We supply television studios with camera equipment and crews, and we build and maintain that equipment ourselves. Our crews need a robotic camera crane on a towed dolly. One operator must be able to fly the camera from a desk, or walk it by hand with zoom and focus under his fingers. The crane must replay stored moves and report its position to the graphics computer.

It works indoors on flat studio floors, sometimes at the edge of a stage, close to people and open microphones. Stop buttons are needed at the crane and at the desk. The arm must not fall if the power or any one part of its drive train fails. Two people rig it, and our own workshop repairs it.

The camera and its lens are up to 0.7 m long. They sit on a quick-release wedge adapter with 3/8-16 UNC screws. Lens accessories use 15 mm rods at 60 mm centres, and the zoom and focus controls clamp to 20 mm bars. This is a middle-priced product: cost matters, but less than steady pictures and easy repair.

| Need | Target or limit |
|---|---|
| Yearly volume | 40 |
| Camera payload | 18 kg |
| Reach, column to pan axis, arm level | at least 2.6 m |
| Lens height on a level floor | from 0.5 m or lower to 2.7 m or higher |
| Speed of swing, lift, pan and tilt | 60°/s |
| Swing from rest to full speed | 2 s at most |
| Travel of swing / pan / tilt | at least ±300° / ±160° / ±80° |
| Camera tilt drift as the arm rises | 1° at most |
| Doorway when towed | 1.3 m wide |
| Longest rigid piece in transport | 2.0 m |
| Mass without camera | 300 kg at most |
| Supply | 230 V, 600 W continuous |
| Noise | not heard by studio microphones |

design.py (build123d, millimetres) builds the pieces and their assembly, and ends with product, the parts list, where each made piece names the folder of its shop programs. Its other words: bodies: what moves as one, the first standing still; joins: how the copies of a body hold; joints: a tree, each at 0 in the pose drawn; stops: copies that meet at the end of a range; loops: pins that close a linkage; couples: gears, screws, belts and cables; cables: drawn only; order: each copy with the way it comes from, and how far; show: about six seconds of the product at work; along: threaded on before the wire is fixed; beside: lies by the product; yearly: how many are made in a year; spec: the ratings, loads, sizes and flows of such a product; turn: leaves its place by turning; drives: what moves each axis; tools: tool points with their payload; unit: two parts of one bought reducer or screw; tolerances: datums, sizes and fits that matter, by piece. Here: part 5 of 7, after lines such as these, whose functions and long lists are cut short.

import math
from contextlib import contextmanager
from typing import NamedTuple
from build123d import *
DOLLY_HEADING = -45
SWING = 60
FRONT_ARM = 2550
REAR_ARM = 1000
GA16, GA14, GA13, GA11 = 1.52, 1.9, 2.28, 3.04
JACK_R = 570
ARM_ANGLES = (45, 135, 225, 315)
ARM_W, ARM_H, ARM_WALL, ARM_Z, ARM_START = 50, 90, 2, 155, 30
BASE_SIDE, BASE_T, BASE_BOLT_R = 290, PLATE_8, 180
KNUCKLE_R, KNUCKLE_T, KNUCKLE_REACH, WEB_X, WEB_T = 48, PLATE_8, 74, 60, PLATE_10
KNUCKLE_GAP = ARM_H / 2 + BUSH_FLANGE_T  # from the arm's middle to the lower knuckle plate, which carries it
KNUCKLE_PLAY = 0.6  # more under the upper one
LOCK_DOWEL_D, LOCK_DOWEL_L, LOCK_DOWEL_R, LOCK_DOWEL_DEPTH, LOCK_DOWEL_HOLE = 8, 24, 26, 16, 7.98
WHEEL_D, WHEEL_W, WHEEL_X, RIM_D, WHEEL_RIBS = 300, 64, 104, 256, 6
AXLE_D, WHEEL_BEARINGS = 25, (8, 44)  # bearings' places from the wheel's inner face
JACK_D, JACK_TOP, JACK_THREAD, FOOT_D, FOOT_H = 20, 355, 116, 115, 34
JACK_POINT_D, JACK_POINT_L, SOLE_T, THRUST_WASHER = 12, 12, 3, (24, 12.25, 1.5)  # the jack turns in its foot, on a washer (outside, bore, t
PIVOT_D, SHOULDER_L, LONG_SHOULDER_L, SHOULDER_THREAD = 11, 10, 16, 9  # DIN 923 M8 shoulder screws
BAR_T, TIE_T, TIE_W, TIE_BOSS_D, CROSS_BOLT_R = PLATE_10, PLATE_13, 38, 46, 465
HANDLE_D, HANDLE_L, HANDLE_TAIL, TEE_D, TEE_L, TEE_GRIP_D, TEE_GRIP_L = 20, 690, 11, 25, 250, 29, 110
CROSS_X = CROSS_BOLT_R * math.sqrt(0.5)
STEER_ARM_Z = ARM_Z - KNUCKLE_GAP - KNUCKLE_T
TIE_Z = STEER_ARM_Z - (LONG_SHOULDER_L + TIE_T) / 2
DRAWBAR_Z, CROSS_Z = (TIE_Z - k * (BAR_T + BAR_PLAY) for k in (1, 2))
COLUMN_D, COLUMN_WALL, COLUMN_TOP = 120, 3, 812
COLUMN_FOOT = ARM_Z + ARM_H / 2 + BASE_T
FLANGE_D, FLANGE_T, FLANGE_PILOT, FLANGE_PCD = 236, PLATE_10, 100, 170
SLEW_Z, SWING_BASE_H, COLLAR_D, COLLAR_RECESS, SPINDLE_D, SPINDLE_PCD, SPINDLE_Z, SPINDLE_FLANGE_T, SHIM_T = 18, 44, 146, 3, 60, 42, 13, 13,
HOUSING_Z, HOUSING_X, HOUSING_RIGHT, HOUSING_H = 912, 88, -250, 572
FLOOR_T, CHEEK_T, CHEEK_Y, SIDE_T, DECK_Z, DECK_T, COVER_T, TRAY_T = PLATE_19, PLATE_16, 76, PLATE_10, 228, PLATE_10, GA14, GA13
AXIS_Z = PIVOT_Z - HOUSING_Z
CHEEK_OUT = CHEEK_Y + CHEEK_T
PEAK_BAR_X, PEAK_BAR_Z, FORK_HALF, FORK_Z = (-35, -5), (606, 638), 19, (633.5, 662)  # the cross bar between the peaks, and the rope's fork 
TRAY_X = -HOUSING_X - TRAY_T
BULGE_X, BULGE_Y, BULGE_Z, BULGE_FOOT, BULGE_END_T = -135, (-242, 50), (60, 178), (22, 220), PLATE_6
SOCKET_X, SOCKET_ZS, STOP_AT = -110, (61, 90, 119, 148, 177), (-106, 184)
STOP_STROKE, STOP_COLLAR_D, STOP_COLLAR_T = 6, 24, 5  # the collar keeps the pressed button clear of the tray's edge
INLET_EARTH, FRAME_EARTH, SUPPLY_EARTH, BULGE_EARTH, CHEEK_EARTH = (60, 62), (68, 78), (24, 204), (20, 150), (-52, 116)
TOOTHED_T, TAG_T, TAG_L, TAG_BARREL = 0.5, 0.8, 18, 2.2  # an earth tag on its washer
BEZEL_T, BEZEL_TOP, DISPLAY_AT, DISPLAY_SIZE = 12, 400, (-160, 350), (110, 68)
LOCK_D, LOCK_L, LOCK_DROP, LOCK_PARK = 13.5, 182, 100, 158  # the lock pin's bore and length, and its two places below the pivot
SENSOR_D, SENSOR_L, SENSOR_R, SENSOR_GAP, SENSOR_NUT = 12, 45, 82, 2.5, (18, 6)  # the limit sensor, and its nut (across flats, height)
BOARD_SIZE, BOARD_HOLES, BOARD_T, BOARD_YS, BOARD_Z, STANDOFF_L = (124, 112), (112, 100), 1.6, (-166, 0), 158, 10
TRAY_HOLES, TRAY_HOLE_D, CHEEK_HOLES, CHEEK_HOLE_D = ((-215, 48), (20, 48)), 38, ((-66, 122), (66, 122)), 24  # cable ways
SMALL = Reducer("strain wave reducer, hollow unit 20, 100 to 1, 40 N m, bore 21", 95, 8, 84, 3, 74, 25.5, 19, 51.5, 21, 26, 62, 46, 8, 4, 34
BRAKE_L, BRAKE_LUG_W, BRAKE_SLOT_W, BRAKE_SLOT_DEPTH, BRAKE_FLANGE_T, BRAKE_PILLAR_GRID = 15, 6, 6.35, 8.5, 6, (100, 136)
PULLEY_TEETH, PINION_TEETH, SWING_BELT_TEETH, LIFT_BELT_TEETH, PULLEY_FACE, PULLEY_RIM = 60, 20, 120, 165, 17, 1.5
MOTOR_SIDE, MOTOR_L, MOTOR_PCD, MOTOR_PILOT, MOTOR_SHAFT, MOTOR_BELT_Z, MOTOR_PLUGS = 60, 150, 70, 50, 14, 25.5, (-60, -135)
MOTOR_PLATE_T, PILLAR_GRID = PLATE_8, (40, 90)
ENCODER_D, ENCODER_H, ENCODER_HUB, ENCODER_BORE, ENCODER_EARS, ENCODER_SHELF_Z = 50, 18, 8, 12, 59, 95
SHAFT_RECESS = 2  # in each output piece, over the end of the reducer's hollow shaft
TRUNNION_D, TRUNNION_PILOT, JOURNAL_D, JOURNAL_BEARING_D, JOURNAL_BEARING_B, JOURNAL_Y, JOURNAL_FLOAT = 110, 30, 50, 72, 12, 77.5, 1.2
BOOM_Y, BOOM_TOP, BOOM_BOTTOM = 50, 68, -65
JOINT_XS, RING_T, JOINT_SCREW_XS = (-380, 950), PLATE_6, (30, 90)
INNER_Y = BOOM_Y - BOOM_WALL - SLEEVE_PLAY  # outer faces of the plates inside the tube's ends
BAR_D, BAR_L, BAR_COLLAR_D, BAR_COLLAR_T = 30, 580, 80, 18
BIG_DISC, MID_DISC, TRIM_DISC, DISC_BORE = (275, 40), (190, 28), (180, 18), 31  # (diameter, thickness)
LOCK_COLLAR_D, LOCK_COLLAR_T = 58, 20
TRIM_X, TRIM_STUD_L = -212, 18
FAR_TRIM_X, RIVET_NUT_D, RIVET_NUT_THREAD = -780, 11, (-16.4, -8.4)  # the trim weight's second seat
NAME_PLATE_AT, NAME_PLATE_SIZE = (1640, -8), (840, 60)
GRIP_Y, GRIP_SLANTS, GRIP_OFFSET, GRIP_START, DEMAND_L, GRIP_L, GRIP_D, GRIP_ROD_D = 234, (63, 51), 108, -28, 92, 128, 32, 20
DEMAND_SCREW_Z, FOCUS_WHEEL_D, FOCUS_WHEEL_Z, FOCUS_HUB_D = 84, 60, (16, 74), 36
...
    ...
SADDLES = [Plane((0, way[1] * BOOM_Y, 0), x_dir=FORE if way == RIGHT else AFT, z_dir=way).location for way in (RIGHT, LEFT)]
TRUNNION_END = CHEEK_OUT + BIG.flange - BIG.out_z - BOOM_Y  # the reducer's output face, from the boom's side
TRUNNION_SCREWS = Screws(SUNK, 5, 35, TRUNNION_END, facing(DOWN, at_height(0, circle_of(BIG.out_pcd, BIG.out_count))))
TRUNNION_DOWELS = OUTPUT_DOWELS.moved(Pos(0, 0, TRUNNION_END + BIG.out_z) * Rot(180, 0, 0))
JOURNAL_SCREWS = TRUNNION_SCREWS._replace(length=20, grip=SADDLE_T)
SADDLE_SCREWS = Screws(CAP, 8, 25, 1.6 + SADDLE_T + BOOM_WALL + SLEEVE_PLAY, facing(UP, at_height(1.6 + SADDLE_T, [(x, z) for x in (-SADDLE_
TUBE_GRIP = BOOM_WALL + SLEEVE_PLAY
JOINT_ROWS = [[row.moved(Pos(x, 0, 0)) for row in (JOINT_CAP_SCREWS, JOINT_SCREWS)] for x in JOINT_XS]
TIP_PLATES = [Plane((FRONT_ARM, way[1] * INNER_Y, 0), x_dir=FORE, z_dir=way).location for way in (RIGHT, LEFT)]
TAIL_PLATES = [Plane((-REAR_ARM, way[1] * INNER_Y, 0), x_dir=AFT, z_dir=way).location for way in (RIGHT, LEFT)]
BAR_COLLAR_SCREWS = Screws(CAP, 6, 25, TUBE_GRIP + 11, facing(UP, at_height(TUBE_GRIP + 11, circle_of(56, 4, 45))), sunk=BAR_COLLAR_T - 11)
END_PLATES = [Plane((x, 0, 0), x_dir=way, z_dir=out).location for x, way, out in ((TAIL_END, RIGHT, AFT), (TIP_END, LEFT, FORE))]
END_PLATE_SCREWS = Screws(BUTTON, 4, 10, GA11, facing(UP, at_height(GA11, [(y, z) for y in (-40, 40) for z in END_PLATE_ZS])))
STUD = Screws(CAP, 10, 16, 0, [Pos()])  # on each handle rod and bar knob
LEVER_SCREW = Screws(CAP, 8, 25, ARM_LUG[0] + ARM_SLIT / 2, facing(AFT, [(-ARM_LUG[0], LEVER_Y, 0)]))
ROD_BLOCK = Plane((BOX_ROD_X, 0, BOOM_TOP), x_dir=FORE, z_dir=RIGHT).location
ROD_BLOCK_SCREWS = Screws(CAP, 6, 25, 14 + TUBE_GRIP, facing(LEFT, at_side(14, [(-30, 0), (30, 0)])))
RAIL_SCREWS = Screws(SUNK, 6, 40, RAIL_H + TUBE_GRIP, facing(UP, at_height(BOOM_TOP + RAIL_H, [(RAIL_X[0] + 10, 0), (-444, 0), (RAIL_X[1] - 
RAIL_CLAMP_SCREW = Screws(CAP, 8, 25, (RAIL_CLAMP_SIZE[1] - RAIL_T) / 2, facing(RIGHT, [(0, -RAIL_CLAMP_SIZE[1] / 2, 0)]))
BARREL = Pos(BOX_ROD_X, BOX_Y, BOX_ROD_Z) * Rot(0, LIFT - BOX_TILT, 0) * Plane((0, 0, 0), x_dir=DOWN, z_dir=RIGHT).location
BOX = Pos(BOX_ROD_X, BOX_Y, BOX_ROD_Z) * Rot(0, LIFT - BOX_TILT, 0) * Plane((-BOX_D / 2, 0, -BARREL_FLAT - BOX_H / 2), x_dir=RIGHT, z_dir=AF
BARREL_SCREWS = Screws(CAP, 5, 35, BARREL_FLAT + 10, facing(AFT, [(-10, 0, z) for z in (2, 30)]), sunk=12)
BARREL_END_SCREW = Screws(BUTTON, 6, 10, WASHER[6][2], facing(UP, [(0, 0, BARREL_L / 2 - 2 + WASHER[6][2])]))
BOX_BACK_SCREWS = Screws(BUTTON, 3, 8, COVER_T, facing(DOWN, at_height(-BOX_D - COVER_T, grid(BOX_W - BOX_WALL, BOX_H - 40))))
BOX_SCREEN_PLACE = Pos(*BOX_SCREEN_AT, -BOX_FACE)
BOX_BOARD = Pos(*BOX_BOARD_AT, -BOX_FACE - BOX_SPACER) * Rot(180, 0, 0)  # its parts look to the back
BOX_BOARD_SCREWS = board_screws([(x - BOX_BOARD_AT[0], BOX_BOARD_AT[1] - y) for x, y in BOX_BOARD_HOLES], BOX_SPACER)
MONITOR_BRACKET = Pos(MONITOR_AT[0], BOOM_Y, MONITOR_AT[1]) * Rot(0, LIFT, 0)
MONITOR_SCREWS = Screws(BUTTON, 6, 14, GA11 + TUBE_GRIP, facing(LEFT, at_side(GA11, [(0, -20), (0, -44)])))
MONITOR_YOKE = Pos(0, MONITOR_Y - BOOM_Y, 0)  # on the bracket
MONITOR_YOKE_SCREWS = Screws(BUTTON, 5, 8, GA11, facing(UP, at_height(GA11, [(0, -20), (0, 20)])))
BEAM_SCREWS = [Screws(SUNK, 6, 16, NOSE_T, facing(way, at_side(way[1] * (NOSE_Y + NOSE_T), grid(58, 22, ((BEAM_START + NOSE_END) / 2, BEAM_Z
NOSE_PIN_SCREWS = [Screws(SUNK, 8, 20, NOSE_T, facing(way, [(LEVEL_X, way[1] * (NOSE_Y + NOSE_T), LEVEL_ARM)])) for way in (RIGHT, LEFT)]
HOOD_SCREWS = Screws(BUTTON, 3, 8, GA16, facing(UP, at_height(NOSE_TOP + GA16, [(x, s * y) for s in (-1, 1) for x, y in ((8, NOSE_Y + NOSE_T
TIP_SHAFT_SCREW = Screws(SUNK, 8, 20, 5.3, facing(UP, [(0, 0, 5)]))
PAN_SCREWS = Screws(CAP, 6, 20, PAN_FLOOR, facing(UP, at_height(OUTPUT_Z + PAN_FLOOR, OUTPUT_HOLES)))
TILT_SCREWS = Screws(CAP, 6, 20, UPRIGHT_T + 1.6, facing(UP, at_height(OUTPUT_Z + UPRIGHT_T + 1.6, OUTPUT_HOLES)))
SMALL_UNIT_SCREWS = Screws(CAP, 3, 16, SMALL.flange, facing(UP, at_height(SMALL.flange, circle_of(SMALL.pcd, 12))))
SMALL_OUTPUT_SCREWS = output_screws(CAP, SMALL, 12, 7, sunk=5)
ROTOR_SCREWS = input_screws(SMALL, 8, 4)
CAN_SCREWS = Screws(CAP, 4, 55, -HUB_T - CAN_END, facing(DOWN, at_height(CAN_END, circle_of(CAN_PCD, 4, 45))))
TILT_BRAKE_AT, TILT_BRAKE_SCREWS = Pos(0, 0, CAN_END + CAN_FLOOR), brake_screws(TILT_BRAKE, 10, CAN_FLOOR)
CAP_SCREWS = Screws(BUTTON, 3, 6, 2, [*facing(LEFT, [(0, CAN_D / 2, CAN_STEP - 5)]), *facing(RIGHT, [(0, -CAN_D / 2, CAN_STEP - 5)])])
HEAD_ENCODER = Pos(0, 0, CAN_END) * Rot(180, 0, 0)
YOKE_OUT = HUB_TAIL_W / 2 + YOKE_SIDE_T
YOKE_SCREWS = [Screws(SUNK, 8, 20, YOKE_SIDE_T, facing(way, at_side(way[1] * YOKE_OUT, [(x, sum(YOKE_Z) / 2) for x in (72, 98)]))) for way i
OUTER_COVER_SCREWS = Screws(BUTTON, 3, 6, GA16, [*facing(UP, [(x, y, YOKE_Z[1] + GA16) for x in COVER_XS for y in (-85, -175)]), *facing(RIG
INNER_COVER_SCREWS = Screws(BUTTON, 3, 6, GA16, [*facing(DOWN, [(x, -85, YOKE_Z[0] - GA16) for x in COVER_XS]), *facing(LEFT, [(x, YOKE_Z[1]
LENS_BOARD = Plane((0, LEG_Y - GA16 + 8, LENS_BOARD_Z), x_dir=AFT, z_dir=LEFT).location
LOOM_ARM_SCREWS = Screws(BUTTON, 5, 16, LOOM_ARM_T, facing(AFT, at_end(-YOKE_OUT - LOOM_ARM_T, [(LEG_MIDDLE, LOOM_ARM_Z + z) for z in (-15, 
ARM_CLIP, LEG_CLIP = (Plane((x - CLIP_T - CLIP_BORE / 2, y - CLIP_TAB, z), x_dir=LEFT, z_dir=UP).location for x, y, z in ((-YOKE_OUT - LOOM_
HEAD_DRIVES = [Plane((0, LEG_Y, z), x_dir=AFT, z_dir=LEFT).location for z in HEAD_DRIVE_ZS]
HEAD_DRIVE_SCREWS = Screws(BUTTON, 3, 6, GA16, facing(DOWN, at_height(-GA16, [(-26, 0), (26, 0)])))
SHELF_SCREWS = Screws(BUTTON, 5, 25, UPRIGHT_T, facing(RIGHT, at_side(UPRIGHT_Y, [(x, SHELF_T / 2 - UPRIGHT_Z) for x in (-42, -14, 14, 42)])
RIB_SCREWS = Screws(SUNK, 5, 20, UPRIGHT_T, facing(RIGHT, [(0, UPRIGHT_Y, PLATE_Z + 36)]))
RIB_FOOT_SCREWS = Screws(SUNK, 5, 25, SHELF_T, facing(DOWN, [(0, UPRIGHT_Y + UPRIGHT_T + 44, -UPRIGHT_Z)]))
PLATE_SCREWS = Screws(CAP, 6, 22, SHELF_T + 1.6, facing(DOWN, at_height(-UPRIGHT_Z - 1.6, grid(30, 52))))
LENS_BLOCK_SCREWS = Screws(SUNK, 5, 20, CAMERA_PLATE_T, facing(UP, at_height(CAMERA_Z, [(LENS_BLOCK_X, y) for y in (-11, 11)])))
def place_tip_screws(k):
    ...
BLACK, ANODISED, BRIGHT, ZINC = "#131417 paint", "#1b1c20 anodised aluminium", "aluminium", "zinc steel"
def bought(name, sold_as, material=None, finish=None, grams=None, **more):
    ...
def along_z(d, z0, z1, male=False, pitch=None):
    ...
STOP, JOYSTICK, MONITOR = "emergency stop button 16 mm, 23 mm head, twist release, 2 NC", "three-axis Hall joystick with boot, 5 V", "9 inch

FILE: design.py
for d in HEXAGON:
    bought(f"Lock nut M{d}", f"ISO10511 M{d}")
for name, (d, _) in STAR_KNOBS.items():
    bought(name, f"star knob {d} mm with an M8 x 25 stud, DIN 6336", "PA6 with a steel stud", "#2c303a plastic", round(d * d / 55), threads=[along_z(8, -RAIL_CLAMP_SCREW.length, 0, True)])
bought("Monitor knob", "fluted knob 32 mm with an M6 x 12 stud", "PA6 with a steel stud", "black plastic", 16, threads=[along_z(6, -12, 0, True)])
bought("Friction washer", "vulcanised fibre washer 6.4 x 16 x 1", "vulcanised fibre", "black plastic", 0.2)
bought("Rivet nut", "blind rivet nut M8, reduced head, sheet 0.5-3, steel", "steel", ZINC, 5.3, threads=[along_z(8, *RIVET_NUT_THREAD)], set=True)
bought("Wing screw M6", "wing screw M6 x 16", "steel", "black steel", 18, threads=[along_z(6, -16, 0, True)])
bought("Clamping lever", "adjustable clamping lever M8 x 25, 65 long", "zinc", "#101113 paint", 85, threads=[along_z(8, -LEVER_SCREW.length, 0, True)])
bought("Camera screw", "camera screw 3/8-16 UNC x 20", "stainless steel", "steel", 24, threads=[along_z(9.53, -20, 0, True, 1.588)])
bought("Levelling rope", "6 mm stainless wire rope, compacted 1 x 19 strand, prestretched, with 16 mm swaged eye and M8 stud, 2370 long", "stainless steel", "steel", 560, threads=[thread(8, (TURNBUCKLE_X - 40, 0, 0), (TURNBUCKLE_X + 40, 0, 0), True)])
bought("Thin nut M8", "ISO4035 M8")
bought("Left-hand nut M8", "thin nut M8, left-hand thread, DIN 439", "stainless steel", "steel", 3, threads=[along_z(8, 0, THIN_NUT_T)])
bought("Turnbuckle", "turnbuckle body M8 x 130, right and left hand", "stainless steel", "steel", 90, threads=[thread(8, (x, 0, 0), (x + 17, 0, 0)) for x in (0, TURNBUCKLE_L - 17)])
bought("Eye bolt", "rigging eye 16 mm with M8 left-hand stud", "stainless steel", "steel", 90, threads=[thread(8, (60, 0, 0), (FRONT_ARM - TURNBUCKLE_X - TURNBUCKLE_L + 40, 0, 0), True)])
ZOOM, FOCUS = (f"{kind} demand for a 20 mm pan bar, 12 V, with its plug" for kind in ("zoom", "focus"))
for name, sold_as, grams in (("Zoom demand", ZOOM, 385), ("Focus demand", FOCUS, 225)):
    bought(name, sold_as, "aluminium", "#17181c paint", grams, threads=[thread(5, (-10, 0, DEMAND_SCREW_Z), (-19, 0, DEMAND_SCREW_Z))])
bought("Focus wheel", FOCUS, "aluminium", "#4a5064 anodised aluminium", 160)
bought("Monitor", MONITOR, "ABS", "black plastic", 620, threads=[thread(d, *((0, s * (MONITOR_SIZE[0] / 2 - y), z) for y in (0, depth))) for s in (-1, 1) for d, z, depth in ((6, 0, 10), (MONITOR_PIN[1], -MONITOR_PIN[0], MONITOR_PIN_DEPTH))])
bought("Monitor glass", MONITOR, "glass", "#b9d3dc plastic", 60)
bought("Lens receiver", "lens control receiver for 15 mm rods, 12 V", "aluminium", "#2c303a paint", 260, threads=[thread(5, (28, -37.5, 0), (28, -44, 0))])
bought("Lens drive", "zoom and focus servo unit for 15 mm rods, module 0.8 pinions, 12 V 12 W", "aluminium", "#2c303a paint", 450, threads=[thread(5, *((sum(LENS_DRIVE_X) / 2, y, 0) for y in (37.5, 44)))])
bought("Tripod adapter", "quick-release V-wedge tripod adapter, 3/8-16 UNC", "aluminium", "#17181c paint", 520, threads=[thread(9.53, (x, 0, 0), (x, 0, 13), False, 1.588) for x in (-CAMERA_SCREW_X, CAMERA_SCREW_X)])
# Camera and lens are the studio's, and slide off the wedge together; the lens drive stays on the crane
CAMERA = "studio camera with geared B4 zoom lens, 12 V 60 W"
bought("Camera", CAMERA, "magnesium", "#26272b paint", 7800, prop=True)
bought("Lens", CAMERA, "aluminium", "#101113 paint", 3400, prop=True)
bought("Cable strap", "hook-and-loop cable strap 20 x 450", "webbing", "#101113 plastic", 9, flexible=True)
bought("Cable clip", "rubber-lined cable clamp 20 x 15, DIN 3016", "steel with a rubber lining", "black rubber", 18)
bought("Spindle shim", "laminated peel shim 60 x 20 x 1, in leaves of 0.05, punched to order", "stainless steel", "steel", 16)
bought("Grommet", "open rubber grommet for a 38 mm hole in 2 to 2.5 mm sheet, bore 34", "rubber", "black rubber", 2)
bought("Earth stud", "STUD M4x12")
bought("Toothed washer", "toothed lock washer M4, DIN 6798 A", "spring steel", ZINC, 0.1)
bought("Earth tag", "crimp ring lug for an M4 stud and 1.5 mm2 wire", "tinned copper", "yellow plastic", 1)
bought("Wall plug", "earthed mains plug 250 V 16 A, moulded on its cord", "PVC", "black plastic", 55)
bought("Flight case", "rack flight case on castors, 600 x 520", "plywood", "#14171d paint", 12000, prop=True)

# ---------------------------------------------------------------- fitting: every copy, in the order of assembly

places, bodies, joins, order = {}, {"dolly": []}, [], []
open_steps = [order]
SCREW_NAMES = {CAP: "Cap screw", BUTTON: "Button screw", SUNK: "Countersunk screw", HEX: "Hexagon bolt", SET: "Set screw"}


def toward(frame, way):
    """A direction in that frame, in the product's coordinates."""
    return [round(v, 6) for v in (frame * Pos(*way)).position - frame.position]


def point(frame, *at):
    return [round(v, 4) for v in (frame * Pos(*at)).position]


def copy(name, body, place):
    places.setdefault(name, []).append(place)
    bodies.setdefault(body, []).append(f"{name}-{len(places[name])}")
    return bodies[body][-1]


def step(copies, frame, way, travel, **words):
    open_steps[-1].append({"put": copies, **({"from": toward(frame, way), "travel": travel} if open_steps[-1] and way else {}), **words})
    return copies[0] if len(copies) == 1 else copies


def put(name, body, place, way=UP, travel=60, **words):
    """One copy, which comes from way in its own coordinates."""
    return step([copy(name, body, place)], place, way, travel, **words)


def put_all(name, body, spots, way=UP, travel=60):
    return step([copy(name, body, place) for place in spots], spots[0], way, travel)


def put_unit(place, way, travel, *parts):
    """The parts of one bought unit: (name, body) or (name, body, place in the unit)."""
    return step([copy(name, body, place * (own[0] if own else Pos())) for name, body, *own in parts], place, way, travel)


def screw_in(row, body, frame=Pos(), washer=False, lead=2):
    name = f"{SCREW_NAMES[row.kind]} M{row.d}x{row.length}"
    bought(name, f"{row.kind} M{row.d}x{row.length}")
    by_way, copies = {}, []
    for place in row.moved(frame).places:
        by_way.setdefault(tuple(round(v, 3) + 0 for v in toward(place, UP)), []).append(place)
    for spots in by_way.values():
        if washer:
            put_all(f"Washer M{row.d}", body, [place * Pos(0, 0, -WASHER[row.d][2]) for place in spots], UP, 10)
        put_all(name, body, spots, UP, row.length + lead)
        copies += bodies[body][-len(spots):]
    return copies


def set_screw(d, length, body, frame, tip, way, lead=2):
    """A set screw whose tip bears at that point."""
    return screw_in(Screws(SET, d, length, 0, facing(way, [Vector(tip) + Vector(way) * length])), body, frame, lead=lead)


def wing_screw(d, length, body, frame, tip, way):
    return put(f"Wing screw M{d}", body, frame * facing(way, [Vector(tip) + Vector(way) * length])[0], UP, length + 2)


def bolt_through(d, length, grip, body, place):
    """A hexagon bolt with a washer under its head and under its lock nut."""
    thick = WASHER[d][2]
    screw_in(Screws(HEX, d, length, 0, [Pos(0, 0, thick)]), body, place, washer=True)
    put(f"Washer M{d}", body, place * Pos(0, 0, -grip) * Rot(180, 0, 0), UP, length - grip + 2)
    put(f"Lock nut M{d}", body, place * Pos(0, 0, -grip - thick) * Rot(180, 0, 0), UP, length - grip + 2)


def join(how, first, *others):
    joins.extend([first, other, how] for other in others)


def dowel(row, body, frame, holder, diamond=False):
    """The pins are driven through the sliding holes into the holder."""
    name = f"{'Diamond pin' if diamond else 'Dowel'} {row.d}x{row.length}"
    bought(name, f"hardened dowel pin {row.d} m6 x {row.length}, {'relieved to a diamond' if diamond else 'DIN 6325'}", "bearing steel", "ground steel", round(0.0061 * row.d**2 * row.length, 1))
    pins = [copy(name, body, frame * place * Pos(0, 0, row.depth - row.length)) for place in row.places]
    step(pins, frame * row.places[0], DOWN, row.length + 6)
    join("press", holder, *pins)


@contextmanager
def aside(name, frame, way, travel):
    """What is put inside this is built on the bench first, and then comes from way as one."""
    open_steps.append([])
    yield
    steps = open_steps.pop()
    open_steps[-1].append({"group": name, "steps": steps})
    first = all("group" in s for s in open_steps[-1])
    open_steps[-1].append({"put": ["@" + name], **({} if first else {"from": toward(frame, way), "travel": travel})})


def plug_in(kind, body, place, plugged=True):
    put(f"{kind} socket", body, place, UP, 22)
    if plugged:
        put(f"{kind} plug", body, place, UP, 12)


def bearing(name, inner, outer, place, way, travel):
    return put_unit(place, way, travel, (f"{name} inner ring", inner), (f"{name} outer ring", outer))


# The cross frame is welded up, and each corner takes its knuckle, kingpin, wheel and jack
centre_plate = put("Base plate", "dolly", DOLLY * Pos(0, 0, ARM_Z - ARM_H / 2 - BASE_T))
ARMS = [DOLLY * Rot(0, 0, angle) * Pos(0, 0, ARM_Z) for angle in ARM_ANGLES]
CORNERS = ("front left", "rear left", "rear right", "front right")
KNUCKLES = [DOLLY * Pos(*polar(JACK_R, angle), ARM_Z) * Rot(0, 0, 90 if angle < 180 else -90) for angle in ARM_ANGLES]
WHEELS = [place * Plane((WHEEL_X, 0, WHEEL_D / 2 - ARM_Z), x_dir=UP, z_dir=FORE).location for place in KNUCKLES]
bosses, dowels, knuckle_plates, kingpins, jack_washers = [], {}, {}, {}, {}
for corner, frame in zip(CORNERS, ARMS):
    arm = put("Front arm" if "front" in corner else "Rear arm", "dolly", frame)
    bosses.append(put("Kingpin boss", "dolly", frame * Pos(JACK_R, 0, 0), FORE))
    join("weld", arm, centre_plate, bosses[-1])
for corner, frame, boss in zip(CORNERS, ARMS, bosses):
    put("Bolt sleeve", "dolly", frame * Pos(BASE_BOLT_R, 0, -ARM_H / 2), UP, 100)
    join("press", boss, *(put("Kingpin bush", "dolly", frame * Pos(JACK_R, 0, 0) * Rot(turn, 0, 0) * Pos(0, 0, ARM_H / 2), UP, 30) for turn in (0, 180)))
for corner, frame, knuckle, wheel, boss in zip(CORNERS, ARMS, KNUCKLES, WHEELS, bosses):
    body = f"{corner} knuckle" if "front" in corner else "dolly"
    under = knuckle * Pos(0, 0, -KNUCKLE_GAP - KNUCKLE_T)
    with aside(f"{corner} knuckle", knuckle, FORE, 150):
        web = put("Knuckle web", body, knuckle)
        join("weld", web, put("Stub axle", body, wheel, UP, 30))
        knuckle_plates[corner] = put("Steering arm" if "front" in corner else "Knuckle bottom", body, under * Pos(0, 0, KNUCKLE_T) * Rot(180, 0, 0) if corner == "front left" else under, UP if corner == "front left" else DOWN)
        join("weld", web, knuckle_plates[corner], put("Knuckle top", body, knuckle * Pos(0, 0, KNUCKLE_GAP + KNUCKLE_PLAY)))
    dowels[corner] = put("Lock dowel", "dolly", frame * Pos(JACK_R + LOCK_DOWEL_R, 0, LOCK_DOWEL_DEPTH - ARM_H / 2 - LOCK_DOWEL_L), DOWN, 30)
    join("press", boss, dowels[corner])
    kingpins[corner] = put("Kingpin", body, under, DOWN, 130)
    screw_in(KINGPIN_SCREWS, body, under)
    jack = knuckle * Pos(0, 0, -ARM_Z)
    put("Jack screw", f"{corner} jack", jack, UP, 220)
    jack_washers[corner] = put("Thrust washer", f"{corner} jack", jack * Pos(0, 0, FOOT_H - THRUST_WASHER[2]), DOWN, 20)
    foot = put("Jack foot", f"{corner} foot", jack, DOWN, 30)
    put("Shoulder screw", f"{corner} jack", jack * FOOT_THREAD.places[0], UP, 32)
    join("glue", foot, put("Jack sole", f"{corner} foot", jack, DOWN, 10))
    with aside(f"{corner} wheel", wheel, UP, 70):
        centre, _ = put_unit(wheel, UP, 0, ("Wheel centre", f"{corner} wheel"), ("Tyre", f"{corner} wheel"))
        join("press", centre, bearing("Wheel bearing", body, f"{corner} wheel", wheel * Pos(0, 0, WHEEL_BEARINGS[0]), DOWN, 30)[1])
        put("Bearing spacer", body, wheel * Pos(0, 0, WHEEL_BEARINGS[0] + 12))
        join("press", centre, bearing("Wheel bearing", body, f"{corner} wheel", wheel * Pos(0, 0, WHEEL_BEARINGS[1]), UP, 30)[1])
    put("Wheel cap", body, wheel, UP, 20)
    screw_in(WHEEL_CAP_SCREWS, body, wheel)

# Steering
TIE_PINS = [DOLLY * Pos(TIE_X, s * TIE_Y, STEER_ARM_Z) * Rot(180, 0, 0) for s in (1, -1)]
TIE_ENDS = list(zip(("front left knuckle", "front right knuckle"), TIE_PINS))
for body, place in TIE_ENDS:
    put("Thrust washer", body, place, UP, 10)
put("Tie bar", "tie bar", DOLLY * Pos(TIE_X, 0, TIE_Z), DOWN, 30)
for body, place in TIE_ENDS:
    put("Thrust washer", body, place * Pos(0, 0, LONG_SHOULDER_L - THRUST_WASHER[2]), UP, 10)
    put("Long shoulder screw", body, place, UP, 30)
DRAWBAR = DOLLY * Pos(CROSS_X, 0, DRAWBAR_Z)
with aside("drawbar", DOLLY, DOWN, 20):
    put("Cross bar", "dolly", DOLLY * Pos(CROSS_X, 0, CROSS_Z))
    put("Drawbar", "drawbar", DRAWBAR)
    put("Shoulder screw", "dolly", DOLLY * Pos(CROSS_X, 0, CROSS_Z + BAR_T), UP, 25)
put("Shoulder screw", "tie bar", DOLLY * Pos(TIE_X, 0, TIE_Z) * Rot(180, 0, 0), UP, 25)
for s in (1, -1):
    put("Cross bolt sleeve", "dolly", DOLLY * Pos(CROSS_X, s * CROSS_X, ARM_Z - ARM_H / 2), UP, 100)
    put("Cross bar spacer", "dolly", DOLLY * Pos(CROSS_X, s * CROSS_X, CROSS_Z + BAR_T), AFT, 80)
    bolt_through(8, 150, ARM_Z + ARM_H / 2 - CROSS_Z, "dolly", DOLLY * Pos(CROSS_X, s * CROSS_X, ARM_Z + ARM_H / 2))
CLEVIS = DOLLY * Pos(*HANDLE_PIN)
put("Clevis", "drawbar", CLEVIS)
screw_in(CLEVIS_SCREWS, "drawbar", CLEVIS)

# Column
with aside("column", DOLLY, UP, 40):
    foot_plate = put("Base plate", "dolly", DOLLY * Pos(0, 0, COLUMN_FOOT - BASE_T))
    column = put("Column", "dolly", DOLLY * Pos(0, 0, COLUMN_FOOT))
    flange = put("Column flange", "dolly", COLUMN_HEAD)
    join("weld", column, foot_plate, flange)
    gussets = []
    for angle in ARM_ANGLES:
        gussets.append(put("Column gusset", "dolly", DOLLY * Rot(0, 0, angle), FORE, 120))
        join("weld", gussets[-1], column, foot_plate)
        join("weld", put("Flange gusset", "dolly", COLUMN_HEAD * Rot(0, 0, angle) * Pos(0, 0, -FLANGE_T), FORE, 80), column, flange)
for frame in ARMS:
    bolt_through(12, 130, ARM_H + 2 * BASE_T, "dolly", frame * Pos(BASE_BOLT_R, 0, ARM_H / 2 + BASE_T))

# Tow handle
HANDLE = CLEVIS * Rot(0, -handle_angle(), 0)
with aside("tow handle", DOLLY, UP, 50):
    join("weld", put("Tow handle", "handle", HANDLE), tee := put("Tow handle tee", "handle", HANDLE * Pos(HANDLE_L, 0, 0), FORE, 30))
    tee_grips = [put("Tee grip", "handle", HANDLE * facing(way, [(HANDLE_L, way[1] * TEE_L / 2, 0)])[0], UP, TEE_GRIP_L + 5) for way in (LEFT, RIGHT)]
    join("press", tee, *tee_grips)
bolt_through(8, 55, 40, "drawbar", CLEVIS * facing(LEFT, [(0, 20, 0)])[0])


def pulley_and_belt(name, teeth, unit):
    body, pulley = f"{name} input", unit * Rot(0, 0, belt_phase(teeth, 0))
    put("Pulley", body, pulley, DOWN, 20)
    if name == "lift":
        put("Brake hub", body, pulley, DOWN, 140)
    screw_in(BRAKE_HUB_SCREWS if name == "lift" else PULLEY_SCREWS, body, pulley)
    put(f"{name.capitalize()} belt", "turret", unit, None, in_place="wound")  # the endless belt is laid slack over the pulley's flange


def boom_motor(name, teeth, motor, pillar, pillar_screws):
    """The motor with its plate and pinion is hooked into the belt, and drawn tight on its pillars."""
    swing, body = name == "swing", "turret"
    for x, y in grid(*PILLAR_GRID):
        put(pillar, body, motor * Pos(x, y, MOTOR_PLATE_T if swing else -LIFT_PILLAR_L), DOWN if swing else UP, 20)
    case = motor * Rot(0, 0, 0 if swing else 90)
    shaft = motor * Rot(0, 0, belt_phase(teeth, belt_centres(teeth)) * (1 if swing else -1))
    with aside(f"{name} motor", motor, DOWN if swing else UP, 40 if swing else 170):
        step([copy("Servo motor", body, case), copy("Servo shaft", f"{name} motor", shaft)], motor, None, 0)
        put("Motor plate", body, motor, UP, 40)
        screw_in(MOTOR_SCREWS, body, motor)
        put("Pinion", f"{name} motor", shaft, UP, 35)
        set_screw(4, 5, f"{name} motor", shaft, (0, MOTOR_SHAFT / 2, MOTOR_BELT_Z - 14), LEFT)
    screw_in(pillar_screws, body, HOUSING, washer=True)


def brake_unit(label, place, fixed, turning, screws):
    put_unit(place, UP, 50, (f"{label} body", fixed), (f"{label} disc", *turning))
    screw_in(screws, fixed, place)


def lift_brake(unit, plate):
    """It holds the reducer's input shaft itself, so the boom stays up if the belt fails."""
    pulley = unit * Rot(0, 0, belt_phase(LIFT_BELT_TEETH, 0))
    put_all("Short pillar", "turret", [plate * Pos(x, y, -MOTOR_PLATE_T - LIFT_PILLAR_L) for x, y in grid(*BRAKE_PILLAR_GRID)], UP, 20)
    with aside("lift brake", plate, UP, 130):
        put("Brake plate", "turret", plate)
        brake_unit("Lift brake", plate, "turret", ("lift input", Rot(0, 0, angle_between(plate, pulley))), LIFT_BRAKE_SCREWS)
    screw_in(BRAKE_PILLAR_SCREWS, "turret", plate, washer=True)


def encoder(place, fixed, turning):
    put_unit(place, UP, 50, ("Encoder", fixed), ("Encoder hub", turning))
    screw_in(ENCODER_SCREWS, fixed, place)
    set_screw(3, 4, turning, place, ((ENCODER_BORE - 0.03) / 2, 0, ENCODER_H + ENCODER_HUB / 2), FORE)


def reducer(label, place, way, travel, housing, output, input_shaft, turn_output=0, turn_input=0):
    put_unit(place, way, travel, (f"{label} reducer housing", housing), (f"{label} reducer output", output, Rot(0, 0, turn_output)), (f"{label} reducer input", input_shaft, Rot(0, 0, turn_input)))


def angle_between(frame, other):
    """How far other is turned about the z axis that it shares with frame."""
    x, y, _ = toward(frame.inverse() * other, FORE)
    return math.degrees(math.atan2(y, x))


def module(name, row, place, body="turret"):
    put(name, body, place, UP, 20)
    screw_in(row, body, place)


def earth_tag(place):
    put("Toothed washer", "turret", place, UP, 15)
    put("Earth tag", "turret", place * Pos(0, 0, TOOTHED_T), UP, 15)
    return place * Pos(TAG_L, 0, TOOTHED_T + TAG_BARREL)


def earth_stud(sheet, thickness, at, out, tail):
    """A stud pressed into a sheet of the housing, with a tag under its nut; gives the place where the wire leaves."""
    place = HOUSING * Plane(at, x_dir=tail, z_dir=out).location
    join("press", sheet, put("Earth stud", "turret", place, DOWN, 15))
    wire = earth_tag(place * Pos(0, 0, thickness))
    put("Lock nut M4", "turret", place * Pos(0, 0, thickness + TOOTHED_T + TAG_T), UP, 15)
    return wire


def stop_button(name, body, place):
    put_unit(place, UP, 35, (name, body), (f"{name} head", name.lower()))


# The housing is built on the bench with both boom drives and its electrics
SWING_AT, LIFT_AT = HOUSING * SWING_UNIT, HOUSING * LIFT_UNIT

with aside("housing", HOUSING, UP, 40):
    put("Swing base", "dolly", COLUMN_HEAD)
    put_unit(COLUMN_HEAD * Pos(0, 0, SLEW_Z), UP, 35, ("Swing bearing outer ring", "dolly"), ("Swing bearing inner ring", "turret", Rot(0, 0, SWING - DOLLY_HEADING)))
    screw_in(SLEW_OUTER_SCREWS, "dolly", COLUMN_HEAD)
    put("Dust ring", "dolly", COLUMN_HEAD, UP, 20)
    screw_in(DUST_RING_SCREWS, "dolly", COLUMN_HEAD)
    put("Swing collar", "turret", HOUSING * Pos(0, 0, COLUMN_TOP - HOUSING_Z), UP, 20)
    screw_in(SLEW_INNER_SCREWS, "turret", HOUSING * Pos(0, 0, COLUMN_TOP - HOUSING_Z))
    with aside("floor", HOUSING, UP, 20):
        housing_floor = put("Housing floor", "turret", HOUSING)
        dowel(RIGHT_CHEEK_DOWELS, "turret", HOUSING, put("Right cheek", "turret", HOUSING, UP, 20))
        screw_in(RIGHT_CHEEK_SCREWS, "turret", HOUSING)
    put("Spindle shim", "dolly", COLUMN_HEAD, UP, 130)
    with aside("swing reducer", HOUSING, UP, 130):
        reducer("Boom", SWING_AT, UP, 0, "turret", "dolly", "swing input", angle_between(SWING_AT, COLUMN_HEAD * SPINDLE_UNIT), belt_phase(SWING_BELT_TEETH, 0))
        spindle = put("Swing spindle", "dolly", COLUMN_HEAD, DOWN, 20)
        screw_in(SPINDLE_OUTPUT_SCREWS, "dolly", COLUMN_HEAD)
        put("Short encoder rod", "dolly", COLUMN_HEAD * Pos(0, 0, SPINDLE_TOP - SHAFT_RECESS), UP, 90)
    screw_in(SWING_UNIT_SCREWS, "turret", HOUSING)
    dowel(SPINDLE_DOWELS, "dolly", COLUMN_HEAD, spindle)
    screw_in(SPINDLE_SCREWS, "dolly", COLUMN_HEAD)
    pulley_and_belt("swing", SWING_BELT_TEETH, SWING_AT)
    put("Encoder shelf", "turret", HOUSING, UP, 60)
    screw_in(ENCODER_SHELF_SCREWS, "turret", HOUSING)
    encoder(HOUSING * SWING_ENCODER, "turret", "dolly")
    put("Limit sensor", "turret", HOUSING * SENSOR, UP, 40)
    put("Sensor nut", "turret", HOUSING * SENSOR * Pos(0, 0, CHEEK_Y + SENSOR.position.Y - SENSOR_NUT[1]), DOWN, 20)

    reducer("Boom", LIFT_AT, DOWN, 40, "turret", "boom", "lift input", angle_between(LIFT_AT, BOOM * SADDLES[0] * Rot(180, 0, 0)), belt_phase(LIFT_BELT_TEETH, 0))
    screw_in(LIFT_UNIT_SCREWS, "turret", HOUSING)
    put("Driven trunnion", "boom", BOOM * SADDLES[0], DOWN, 20)
    put("Saddle plate", "boom", BOOM * SADDLES[0], DOWN, 20)
    dowel(TRUNNION_DOWELS, "boom", BOOM * SADDLES[0], "Boom reducer output-2", diamond=True)
    screw_in(TRUNNION_SCREWS, "boom", BOOM * SADDLES[0])
    put("Long encoder rod", "boom", BOOM * SADDLES[0] * Pos(0, 0, TRUNNION_END - SHAFT_RECESS), UP, 90)
    with aside("deck", HOUSING, LEFT, 20):
        deck = put("Deck", "turret", HOUSING)
        for place in STOP_RIBS:
            rib = put("Stop rib", "turret", HOUSING * place, UP, 20)
            screw_in(STOP_RIB_SCREWS, "turret", HOUSING * place)
            pads = [put("Stop pad", "turret", HOUSING * place * pad, UP, 10) for pad in PAD_SEATS]
            join("glue", rib, *pads)
    dowel(DECK_DOWELS[0], "turret", HOUSING, deck)
    screw_in(DECK_SCREWS[0], "turret", HOUSING)
    put("Bay ledge", "turret", HOUSING, RIGHT, 20)
    put("Bay wall", "turret", HOUSING, RIGHT, 160)
    screw_in(LEDGE_SCREWS, "turret", HOUSING)
    pulley_and_belt("lift", LIFT_BELT_TEETH, LIFT_AT)
    boom_motor("lift", LIFT_BELT_TEETH, HOUSING * LIFT_MOTOR, "Short pillar", LIFT_PILLAR_SCREWS)
    boom_motor("swing", SWING_BELT_TEETH, HOUSING * SWING_MOTOR, "Long pillar", SWING_PILLAR_SCREWS)
    lift_brake(LIFT_AT, HOUSING * BRAKE_PLATE)
    with aside("left cheek", HOUSING, LEFT, 60):
        put("Left cheek", "turret", HOUSING)
        with aside("idle trunnion", HOUSING, RIGHT, 30):
            trunnion = put("Idle trunnion", "boom", BOOM * SADDLES[1])
            put("Saddle plate", "boom", BOOM * SADDLES[1], DOWN, 20)
            screw_in(JOURNAL_SCREWS, "boom", BOOM * SADDLES[1])
        join("press", trunnion, bearing("Trunnion bearing", "boom", "turret", HOUSING * facing(LEFT, [(0, JOURNAL_Y, AXIS_Z)])[0], UP, 20)[0])
        put("Bearing cap", "turret", HOUSING * BEARING_CAP, UP, 20)
        screw_in(BEARING_CAP_SCREWS, "turret", HOUSING * BEARING_CAP)
        module("Converter", CONVERTER_SCREWS, HOUSING * CONVERTER)
        module("Braking resistor", RESISTOR_SCREWS, HOUSING * RESISTOR)
        earths = {"cheek": earth_tag(HOUSING * CHEEK_TAG)}
        screw_in(CHEEK_TAG_SCREW, "turret", HOUSING * CHEEK_TAG)
        switch_plate = put("Switch plate", "turret", HOUSING * SWITCH_PLATE, UP, 20)
        screw_in(SWITCH_PLATE_SCREWS, "turret", HOUSING * SWITCH_PLATE)
        join("snap", switch_plate, put("Mains switch", "turret", HOUSING * SWITCH_PLATE * Pos(0, 0, GA14), UP, 30))
        for place in CLEAT_POSTS:
            put("Cleat post", "turret", HOUSING * place, LEFT, 20)
            screw_in(CLEAT_POST_SCREWS, "turret", HOUSING * place)
        put("Cleat bar", "turret", HOUSING, LEFT, 20)
        for place in CLEAT_POSTS:
            screw_in(CLEAT_BAR_SCREW, "turret", HOUSING * place)
    dowel(LEFT_CHEEK_DOWELS, "turret", HOUSING, housing_floor)
    dowel(DECK_DOWELS[1], "turret", HOUSING, deck)
    screw_in(LEFT_CHEEK_SCREWS, "turret", HOUSING)
    screw_in(DECK_SCREWS[1], "turret", HOUSING)
    put("Lock pin", "turret", HOUSING * facing(LEFT, [(0, CHEEK_OUT, AXIS_Z - LOCK_PARK)])[0], UP, LOCK_L + 5)
    with aside("side plate", HOUSING, RIGHT, 60):
        put("Drive carrier", "turret", HOUSING)
        for place in DRIVES:
            module("Boom drive", DRIVE_SCREWS, HOUSING * place)
        module("Safety relay", RELAY_SCREWS, HOUSING * RELAY)
        put("Side plate", "turret", HOUSING, RIGHT, 20)
        screw_in(CARRIER_SCREWS, "turret", HOUSING)
    screw_in(SIDE_SCREWS, "turret", HOUSING)
    put("Roof", "turret", HOUSING, UP, 20)
    screw_in(ROOF_SCREWS, "turret", HOUSING)
    encoder(HOUSING * LIFT_ENCODER, "turret", "boom")
    put("Round cover", "turret", HOUSING * LIFT_ENCODER, UP, 50)
    screw_in(ROUND_COVER_SCREWS, "turret", HOUSING * LIFT_ENCODER)
    with aside("electronics", HOUSING, AFT, 50):
        tray = put("Electronics tray", "turret", HOUSING)
        join("press", tray, *put_all(f"Standoff M3x{STANDOFF_L}", "turret", [HOUSING * place * Pos(x, y, -STANDOFF_L) for place in BOARDS for x, y in grid(*BOARD_HOLES)], DOWN, 15))
        earths["inlet"] = earth_stud(tray, TRAY_T, (TRAY_X, *INLET_EARTH), FORE, RIGHT)
        earths["frame"] = earth_stud(tray, TRAY_T, (TRAY_X, *FRAME_EARTH), FORE, UP)
        earths["supply"] = earth_stud(tray, TRAY_T, (-HOUSING_X, *SUPPLY_EARTH), AFT, DOWN)
        join("snap", tray, *put_all("Grommet", "turret", [HOUSING * place for place in facing(FORE, at_end(TRAY_X, TRAY_HOLES))], UP, 10))
        module("Power supply", SUPPLY_SCREWS, HOUSING * SUPPLY)
        for name, place in zip(("Power board", "Control board"), BOARDS):
            module(name, board_screws(grid(*BOARD_HOLES)), HOUSING * place)
    screw_in(TRAY_SCREWS, "turret", HOUSING)
    SOCKETS = [HOUSING * place for place in facing(LEFT, [(SOCKET_X, BULGE_Y[1], z) for z in SOCKET_ZS])]
    HOUSING_STOP = HOUSING * facing(RIGHT, at_side(BULGE_Y[0] - STOP_COLLAR_T, [STOP_AT]))[0]
    with aside("bulge", HOUSING, AFT, 60):
        earths["bulge"] = earth_stud(put("Bulge cover", "turret", HOUSING), COVER_T, (BULGE_X, *BULGE_EARTH), FORE, DOWN)
        put("Stop button plate", "turret", HOUSING, FORE, 50)
        put("Socket plate", "turret", HOUSING, FORE, 50)
        screw_in(BULGE_END_SCREWS, "turret", HOUSING)
        put("Stop collar", "turret", HOUSING_STOP * Pos(0, 0, -STOP_COLLAR_T), UP, 10)
        stop_button("Large stop button", "turret", HOUSING_STOP)
        for kind, place in zip(("Tracking", "Console", "Box", "Mains", "Head"), SOCKETS):
            plug_in(kind, "turret", place)
    screw_in(BULGE_SCREWS, "turret", HOUSING)
    with aside("display", HOUSING, AFT, 30):
        put("Display bezel", "turret", HOUSING)
        put("Status display", "turret", HOUSING * DISPLAY, DOWN, 20)
        screw_in(screen_screws(DISPLAY_SIZE), "turret", HOUSING * DISPLAY)
    screw_in(BEZEL_SCREWS, "turret", HOUSING)
    put("Rear cover", "turret", HOUSING, AFT, 20)
    screw_in(REAR_COVER_SCREWS, "turret", HOUSING)
    put("Front cover", "turret", HOUSING, FORE, 20)
    screw_in(FRONT_COVER_SCREWS, "turret", HOUSING)
    put("Cable clip", "turret", HOUSING * CLIP, LEFT, 20)
    screw_in(CLIP_SCREW, "turret", HOUSING * CLIP)
for place in FLANGE_SCREWS.places:  # they come in from the side, between the gussets
    screw_in(FLANGE_SCREWS._replace(places=[place]), "dolly", COLUMN_HEAD)
    order[-1] = {"put": order[-1]["put"], "path": [toward(COLUMN_HEAD, (0, 0, -40)), toward(COLUMN_HEAD, (3 * place.position.X, 3 * place.position.Y, 0))]}

# Boom
with aside("centre tube", BOOM, UP, 250):
    put("Centre tube", "boom", BOOM)
    put("Core sleeve", "boom", BOOM, AFT, 540)
    put("Trim weight", "boom", BOOM * Pos(TRIM_X, 0, BOOM_TOP), UP, 20)
    put("Trim peg", "boom", BOOM * Pos(TRIM_X, 0, BOOM_TOP), UP, 40)
for place in SADDLES:
    screw_in(SADDLE_SCREWS, "boom", BOOM * place, washer=True)
put("Rear sleeve", "boom", BOOM, AFT, 130)
put("Joint ring", "boom", BOOM * Pos(JOINT_XS[0], 0, 0), AFT, 240)
with aside("rear tube", BOOM, AFT, 240):
    join("crimp", put("Rear tube", "boom", BOOM), put("Rivet nut", "boom", BOOM * Pos(FAR_TRIM_X, 0, BOOM_TOP), UP, 20))
    for place in TAIL_PLATES:
        put("Tail plate", "boom", BOOM * place, FORE, 100)
        put("Bar collar", "boom", BOOM * place, UP, 20)
        screw_in(BAR_COLLAR_SCREWS, "boom", BOOM * place)
    put("Weight bar", "boom", BOOM * facing(LEFT, [(-REAR_ARM, 0, 0)])[0], UP, 380)
    for place in TAIL_PLATES:
        set_screw(8, 20, "boom", BOOM * place, (BAR_D / 2, 0, TUBE_GRIP + BAR_COLLAR_T / 2), FORE)
    put("Boom end plate", "boom", BOOM * END_PLATES[0], UP, 20)
    screw_in(END_PLATE_SCREWS, "boom", BOOM * END_PLATES[0])
put("Front sleeve", "boom", BOOM, FORE, 170)
put("Joint ring", "boom", BOOM * Pos(JOINT_XS[1], 0, 0), FORE, 170)
with aside("front tube", BOOM, FORE, 170):
    front_tube = put("Front tube", "boom", BOOM)
    for way in (RIGHT, LEFT):
        join("glue", front_tube, put("Name plate", "boom", BOOM * facing(way, at_side(way[1] * BOOM_Y, [NAME_PLATE_AT]))[0], UP, 10))
    with aside("tip bearings", BOOM, FORE, 230):
        put("Tip inner spacer", "nose", BOOM * facing(LEFT, [(FRONT_ARM, 12 - INNER_Y, 0)])[0])
        for place in TIP_PLATES:
            join("press", put("Tip plate", "boom", BOOM * place, UP, 20), bearing("Tip bearing", "nose", "boom", BOOM * place * Pos(0, 0, -12), UP, 20)[1])
    for k in (0, 1):
        screw_in(place_tip_screws(k), "boom", BOOM)
    put("Boom end plate", "boom", BOOM * END_PLATES[1], UP, 20)
    screw_in(END_PLATE_SCREWS, "boom", BOOM * END_PLATES[1])
for x, rows in zip(JOINT_XS, JOINT_ROWS):
    put("Joint cap", "boom", BOOM * Pos(x, 0, 0), UP, 50)
    for row in rows:
        screw_in(row, "boom", BOOM)
put("Top rail", "boom", BOOM, UP, 40)
screw_in(RAIL_SCREWS, "boom", BOOM)
for name, (_, x) in STAR_KNOBS.items():
    place = BOOM * Pos(x, 0, RAIL_HOLE_Z)
    put("Rail clamp", "boom", place, UP, 40)
    put(name, "boom", place * RAIL_CLAMP_SCREW.places[0], UP, RAIL_CLAMP_SCREW.length + 2)
BAR_ENDS = [BOOM * Plane((-REAR_ARM, 0, 0), x_dir=UP, z_dir=way).location for way in (RIGHT, LEFT)]


def disc_pair(name, size, y):
    """Discs go on in turns with head and camera, and come off so, to keep the boom near balance; gives the place of the next pair."""
    for bar in BAR_ENDS:
        put(name, "boom", bar * Pos(0, 0, y), UP, BAR_L / 2 - y + 5)
    return y + size[1]


def head_joint(name, unit, output, carrier, with_brake):
    """Pan and tilt share this joint: hub, reducer, frameless motor, encoder and cap ride on the yoke."""
    rotor = f"{name} rotor"
    put("Joint hub", "yoke", unit)
    reducer("Head", unit, UP, 40, "yoke", carrier, rotor, angle_between(unit, output))
    screw_in(SMALL_UNIT_SCREWS, "yoke", unit)
    put("Centring ring", carrier, output * Pos(0, 0, SMALL.out_z - SMALL.rise), UP, 10)
    put("Output flange", carrier, output, UP, 25)
    screw_in(SMALL_OUTPUT_SCREWS, carrier, output)
    put("Short encoder rod", carrier, output * Pos(0, 0, SMALL.out_z + SHAFT_RECESS) * Rot(180, 0, 0), UP, 90)
    with aside(rotor, unit, DOWN, 95):
        hub = put("Rotor hub", rotor, unit)
        join("glue", hub, put("Code ring", rotor, unit * Pos(0, 0, STATOR_Z + STACK_L + 1), DOWN, 45), put("Motor rotor", rotor, unit * Pos(0, 0, STATOR_Z - 1), DOWN, 35))
    screw_in(ROTOR_SCREWS, rotor, unit)
    with aside(f"{name} motor", unit, DOWN, 80):
        can = put("Motor can", "yoke", unit)
        if with_brake:
            brake_unit("Brake", unit * TILT_BRAKE_AT, "yoke", (rotor,), TILT_BRAKE_SCREWS)
        stack, *_ = put_unit(unit * Pos(0, 0, STATOR_Z), UP, 30, ("Stator stack", "yoke"), ("Stator winding", "yoke", Pos(0, 0, STACK_L)), ("Stator winding", "yoke", Rot(180, 0, 0)))
        join("glue", can, stack, put("Read head", "yoke", unit * Pos(0, 0, STATOR_Z + STACK_L + WINDING_L), UP, 15))
    screw_in(CAN_SCREWS, "yoke", unit)
    encoder(unit * HEAD_ENCODER, "yoke", carrier)
    put("Motor cap", "yoke", unit, DOWN, 45)
    screw_in(CAP_SCREWS, "yoke", unit)


# Nose and head
stack_y = disc_pair("Large weight", BIG_DISC, BOOM_Y + BAR_COLLAR_T)
for place in TIP_PLATES:
    put("Tip outer spacer", "nose", BOOM * place, UP, 10)
YOKE_SOCKETS = [YOKE * facing(way, [(way[0] * YOKE_OUT, sum(YOKE_Z) / 2 - TILT_Y, YOKE_SOCKET_Z)])[0] for way in (AFT, FORE)]
with aside("head", NOSE, FORE, 200):
    with aside("pan joint", YOKE, UP, 0):
        head_joint("pan", YOKE * PAN_UNIT, NOSE * PAN_OUTPUT * PAN_UNIT, "nose", False)
    put("Rear yoke side", "yoke", YOKE, AFT, 20)
    with aside("tilt joint", YOKE, FORE, 120):
        head_joint("tilt", YOKE * TILT_UNIT, CRADLE * TILT_OUTPUT, "cradle", True)
    put("Front yoke side", "yoke", YOKE, FORE, 20)
    for unit in (PAN_UNIT, TILT_UNIT):
        for row in YOKE_SCREWS:
            screw_in(row, "yoke", YOKE * unit)
    for kind, place in zip(("Lens", "Head"), YOKE_SOCKETS):
        plug_in(kind, "yoke", place)
    with aside("yoke electronics", YOKE, (0, -1, 0.3), 40):
        cover = put("Outer yoke cover", "yoke", YOKE)
        join("press", cover, *put_all("Standoff M3x8", "yoke", [YOKE * LENS_BOARD * Pos(x, y, -8) for x, y in grid(*LENS_BOARD_HOLES)], DOWN, 12))
        module("Lens board", board_screws(grid(*LENS_BOARD_HOLES)), YOKE * LENS_BOARD, "yoke")
        for place in HEAD_DRIVES:
            module("Head drive", HEAD_DRIVE_SCREWS, YOKE * place, "yoke")
    screw_in(OUTER_COVER_SCREWS, "yoke", YOKE)
    put("Inner yoke cover", "yoke", YOKE, FORE, 130)
    screw_in(INNER_COVER_SCREWS, "yoke", YOKE)
    put("Loom arm", "yoke", YOKE, AFT, 20)
    screw_in(LOOM_ARM_SCREWS, "yoke", YOKE)
    for place in (ARM_CLIP, LEG_CLIP):
        put("Cable clip", "yoke", YOKE * place, LEFT, 20)
        screw_in(CLIP_SCREW, "yoke", YOKE * place)
    with aside("cradle", CRADLE, LEFT, 20):
        put("Cradle upright", "cradle", CRADLE)
        put("Cradle shelf", "cradle", CRADLE, LEFT, 20)
        screw_in(SHELF_SCREWS, "cradle", CRADLE)
        put("Cradle rib", "cradle", CRADLE, UP, 20)
        for row in (RIB_SCREWS, RIB_FOOT_SCREWS):
            screw_in(row, "cradle", CRADLE)
    screw_in(TILT_SCREWS, "cradle", CRADLE * TILT_OUTPUT, washer=True)
    put("Nose beam", "nose", NOSE, UP, 20)
    screw_in(PAN_SCREWS, "nose", NOSE * PAN_OUTPUT * PAN_UNIT)
    for name, way, row in zip(("Right nose plate", "Left nose plate"), (RIGHT, LEFT), BEAM_SCREWS):
        put(name, "nose", NOSE, way, 20)
        screw_in(row, "nose", NOSE)
put("Tip shaft", "nose", NOSE * facing(LEFT, [(0, 0, 0)])[0], UP, 130)

for way in (RIGHT, LEFT):
    place = NOSE * facing(way, [(0, way[1] * (NOSE_Y + NOSE_T), 0)])[0]
    put("Tip shaft cap", "nose", place, UP, 10)
    screw_in(TIP_SHAFT_SCREW, "nose", place)

# Levelling rope, from the fork on the peak bar to the pin in the nose
with aside("levelling rope", HOUSING, UP, 80):
    put("Levelling rope", "rope", ROPE)
    put("Thin nut M8", "rope", ROPE * facing(FORE, [(TURNBUCKLE_X - THIN_NUT_T, 0, 0)])[0], UP, 48)
    put("Turnbuckle", "rope", ROPE * Pos(TURNBUCKLE_X, 0, 0), FORE, 45)
    with aside("rope's front eye", ROPE, FORE, 45):
        put("Eye bolt", "rope", ROPE * Pos(FRONT_ARM, 0, 0) * Rot(0, 0, 180))
        put("Left-hand nut M8", "rope", ROPE * facing(FORE, [(TURNBUCKLE_X + TURNBUCKLE_L, 0, 0)])[0], DOWN, 48)
    put("Peak bar", "turret", HOUSING, DOWN, 40)
    put("Peak pin", "turret", ROPE * facing(LEFT, [(0, 0, 0)])[0], UP, 2 * FORK_HALF + 5)
    set_screw(4, 8, "turret", HOUSING, (PEAK_PIN[0] - LEVEL_PIN_D / 2, (FORK_HALF + SPACER_START) / 2, PEAK_PIN[1]), AFT)
    put("Nose pin", "nose", ROPE * facing(LEFT, [(FRONT_ARM, 0, 0)])[0], UP, NOSE_Y + 10)
    for way in (LEFT, RIGHT):
        put("Nose spacer", "nose", ROPE * facing(way, [(FRONT_ARM, way[1] * SPACER_START, 0)])[0], UP, NOSE_Y)
for peak_row, nose_row in zip(PEAK_SCREWS, NOSE_PIN_SCREWS):
    screw_in(peak_row, "turret", HOUSING)
    screw_in(nose_row, "nose", NOSE)
put("Nose hood", "nose", NOSE, UP, 70)
screw_in(HOOD_SCREWS, "nose", NOSE)

# Camera
stack_y = disc_pair("Large weight", BIG_DISC, stack_y)
LENS_RODS = CRADLE * Pos(LENS_BLOCK_X, 0, PLATE_Z - 17)
RECEIVER, CAMERA_AT = LENS_RODS * Pos(RECEIVER_X, 0, 0), CRADLE * Pos(0, 0, CAMERA_Z)
with aside("camera", CRADLE, UP, 20):
    put("Camera plate", "cradle", CRADLE)
    put("Lens rod block", "cradle", CRADLE, DOWN, 20)
    screw_in(LENS_BLOCK_SCREWS, "cradle", CRADLE)
    for y in (-LENS_ROD_PITCH / 2, LENS_ROD_PITCH / 2):
        put("Lens rod", "cradle", LENS_RODS * facing(FORE, [(-25, y, 0)])[0], UP, 40)
        set_screw(5, 8, "cradle", LENS_RODS, (0, y, -LENS_ROD_D / 2), DOWN)
    put("Lens drive", "cradle", LENS_RODS, FORE, 125)
    set_screw(5, 6, "cradle", LENS_RODS, (sum(LENS_DRIVE_X) / 2, (LENS_ROD_PITCH + LENS_ROD_D) / 2, 0), LEFT)
    put("Lens receiver", "cradle", RECEIVER, FORE, 90)
    set_screw(5, 6, "cradle", RECEIVER, (28, -(LENS_ROD_PITCH + LENS_ROD_D) / 2, 0), RIGHT)
    adapter = put("Tripod adapter", "cradle", CAMERA_AT, UP, 20)
    put_all("Camera screw", "cradle", [CRADLE * place for place in facing(DOWN, [(x, 0, PLATE_Z) for x in (-CAMERA_SCREW_X, CAMERA_SCREW_X)])], UP, 22)
screw_in(PLATE_SCREWS, "cradle", CRADLE, washer=True)
camera, lens = copy("Camera", "cradle", CAMERA_AT), copy("Lens", "cradle", CAMERA_AT * Plane((LENS_MOUNT[0], 0, LENS_MOUNT[1]), x_dir=DOWN, z_dir=FORE).location)
order.append({"put": [camera, lens], "path": [toward(CRADLE, move) for move in ((68, 0, 0), (0, 0, 30), (0, 200, 0))]})
join("rests", camera, adapter)  # the latch inside the bought adapter also locks the wedge, at any tilt

# Weights and handles
for _ in range(2):
    stack_y = disc_pair("Medium weight", MID_DISC, stack_y)
DEMANDS = []
for way, bar, demand, slant in zip((RIGHT, LEFT), BAR_ENDS, ("Focus demand", "Zoom demand"), GRIP_SLANTS):
    with aside(f"collar by the {demand.lower()}", bar, UP, BAR_L / 2 - stack_y + 15):  # the lever ratchets, and works in the half turn that is clear of the discs
        put("Lock collar", "boom", bar * Pos(0, 0, stack_y))
        put("Clamping lever", "boom", bar * Plane((-BAR_D / 2 - LEVER_SCREW.length, 0, stack_y + LOCK_COLLAR_T / 2), x_dir=(0, -way[1], -1), z_dir=AFT).location, UP, LEVER_SCREW.length)
    arm = BOOM * Pos(-REAR_ARM, way[1] * GRIP_Y, 0) * Rot(0, slant, 0) * Rot(-90, 0, 0)
    rod = arm * Plane((GRIP_START, GRIP_OFFSET, 0), x_dir=RIGHT, z_dir=FORE).location
    DEMANDS.append(rod)
    with aside(demand.lower(), bar, UP, BAR_L / 2 - GRIP_Y + 15):
        join("clamp", put("Handle arm", "boom", arm), "Weight bar-1")
        put("Clamping lever", "boom", arm * LEVER_SCREW.places[0], UP, LEVER_SCREW.length + 2)
        handle_rod = put("Handle rod", "boom", rod, UP, 20)
        wheel = [("Focus wheel", "focus wheel")] if way == RIGHT else []
        put_unit(rod, UP, DEMAND_L + GRIP_L, (demand, "boom"), *wheel)
        set_screw(5, 8, "boom", rod, (-GRIP_ROD_D / 2, 0, DEMAND_SCREW_Z), AFT)
        join("press", handle_rod, put("Hand grip", "boom", rod * Pos(0, 0, DEMAND_L + GRIP_L - 4), UP, GRIP_L))
    put("Bar knob", "boom", bar * Pos(0, 0, BAR_L / 2), UP, STUD.length + 2)

# Control box and monitor
BOX_AT = BOOM * BOX
BOX_SOCKETS = [BOX_AT * place for place in facing(RIGHT, [(x, -BOX_H / 2, BOX_SOCKET_Z) for x in BOX_SOCKET_XS])]
put("Rod block", "boom", BOOM * ROD_BLOCK, LEFT, 20)
screw_in(ROD_BLOCK_SCREWS, "boom", BOOM * ROD_BLOCK)
put("Box rod", "boom", BOOM * facing(RIGHT, [(BOX_ROD_X, BOX_ROD_END, BOX_ROD_Z)])[0], UP, 40)
wing_screw(6, 16, "boom", BOOM, (BOX_ROD_X, 0, BOX_ROD_Z + BOX_ROD_D / 2 - BOX_ROD_DIMPLE), UP)
with aside("control box", BOOM, RIGHT, 50):
    shell = put("Control box shell", "boom", BOX_AT)
    put("Box screen", "boom", BOX_AT * BOX_SCREEN_PLACE, DOWN, 60)
    screw_in(screen_screws(BOX_SCREEN), "boom", BOX_AT * BOX_SCREEN_PLACE)
    join("glue", shell, *put_all("Lamp", "boom", [BOX_AT * Pos(x, y, -BOX_FACE - 1) for x, y in BOX_LAMPS], DOWN, 60))
    put_all(f"Board spacer {BOX_SPACER}", "boom", [BOX_AT * Pos(x, y, -BOX_FACE - BOX_SPACER) for x, y in BOX_BOARD_HOLES], DOWN, 50)
    with aside("box keys", BOX_AT, DOWN, 65):
        card = put("Box key board", "boom", BOX_AT * BOX_BOARD)
        for name, xs in (("Lit key", LIT_KEY_XS), ("Dark key", DARK_KEY_XS)):
            join("solder", card, *put_all(name, "boom", [BOX_AT * Pos(x, y, -BOX_FACE - BOX_SPACER) for y in KEY_ROWS for x in xs], UP, 10))
    screw_in(BOX_BOARD_SCREWS, "boom", BOX_AT * BOX_BOARD)
    for kind, place in zip(("Box", "Handles"), BOX_SOCKETS):
        plug_in(kind, "boom", place)
    put("Control box back", "boom", BOX_AT, DOWN, 20)
    screw_in(BOX_BACK_SCREWS, "boom", BOX_AT)
    put("Box barrel", "boom", BOOM * BARREL, AFT, 20)
    screw_in(BARREL_SCREWS, "boom", BOOM * BARREL)
    screw_in(BARREL_END_SCREW, "boom", BOOM * BARREL, washer=True)
set_screw(6, 10, "boom", BOOM * BARREL, (-BOX_ROD_D / 2, 0, -28), AFT)
MONITOR_FOOT = BOOM * MONITOR_BRACKET * MONITOR_YOKE
MONITOR_PLACE = MONITOR_FOOT * Pos(0, 0, MONITOR_PIVOT_Z)
put("Monitor bracket", "boom", BOOM * MONITOR_BRACKET, LEFT, 20)
screw_in(MONITOR_SCREWS, "boom", BOOM * MONITOR_BRACKET)
monitor_yoke = put("Monitor yoke", "boom", MONITOR_FOOT, UP, 20)
screw_in(MONITOR_YOKE_SCREWS, "boom", MONITOR_FOOT)
put_unit(MONITOR_PLACE, UP, 110, ("Monitor", "monitor"), ("Monitor glass", "monitor"))
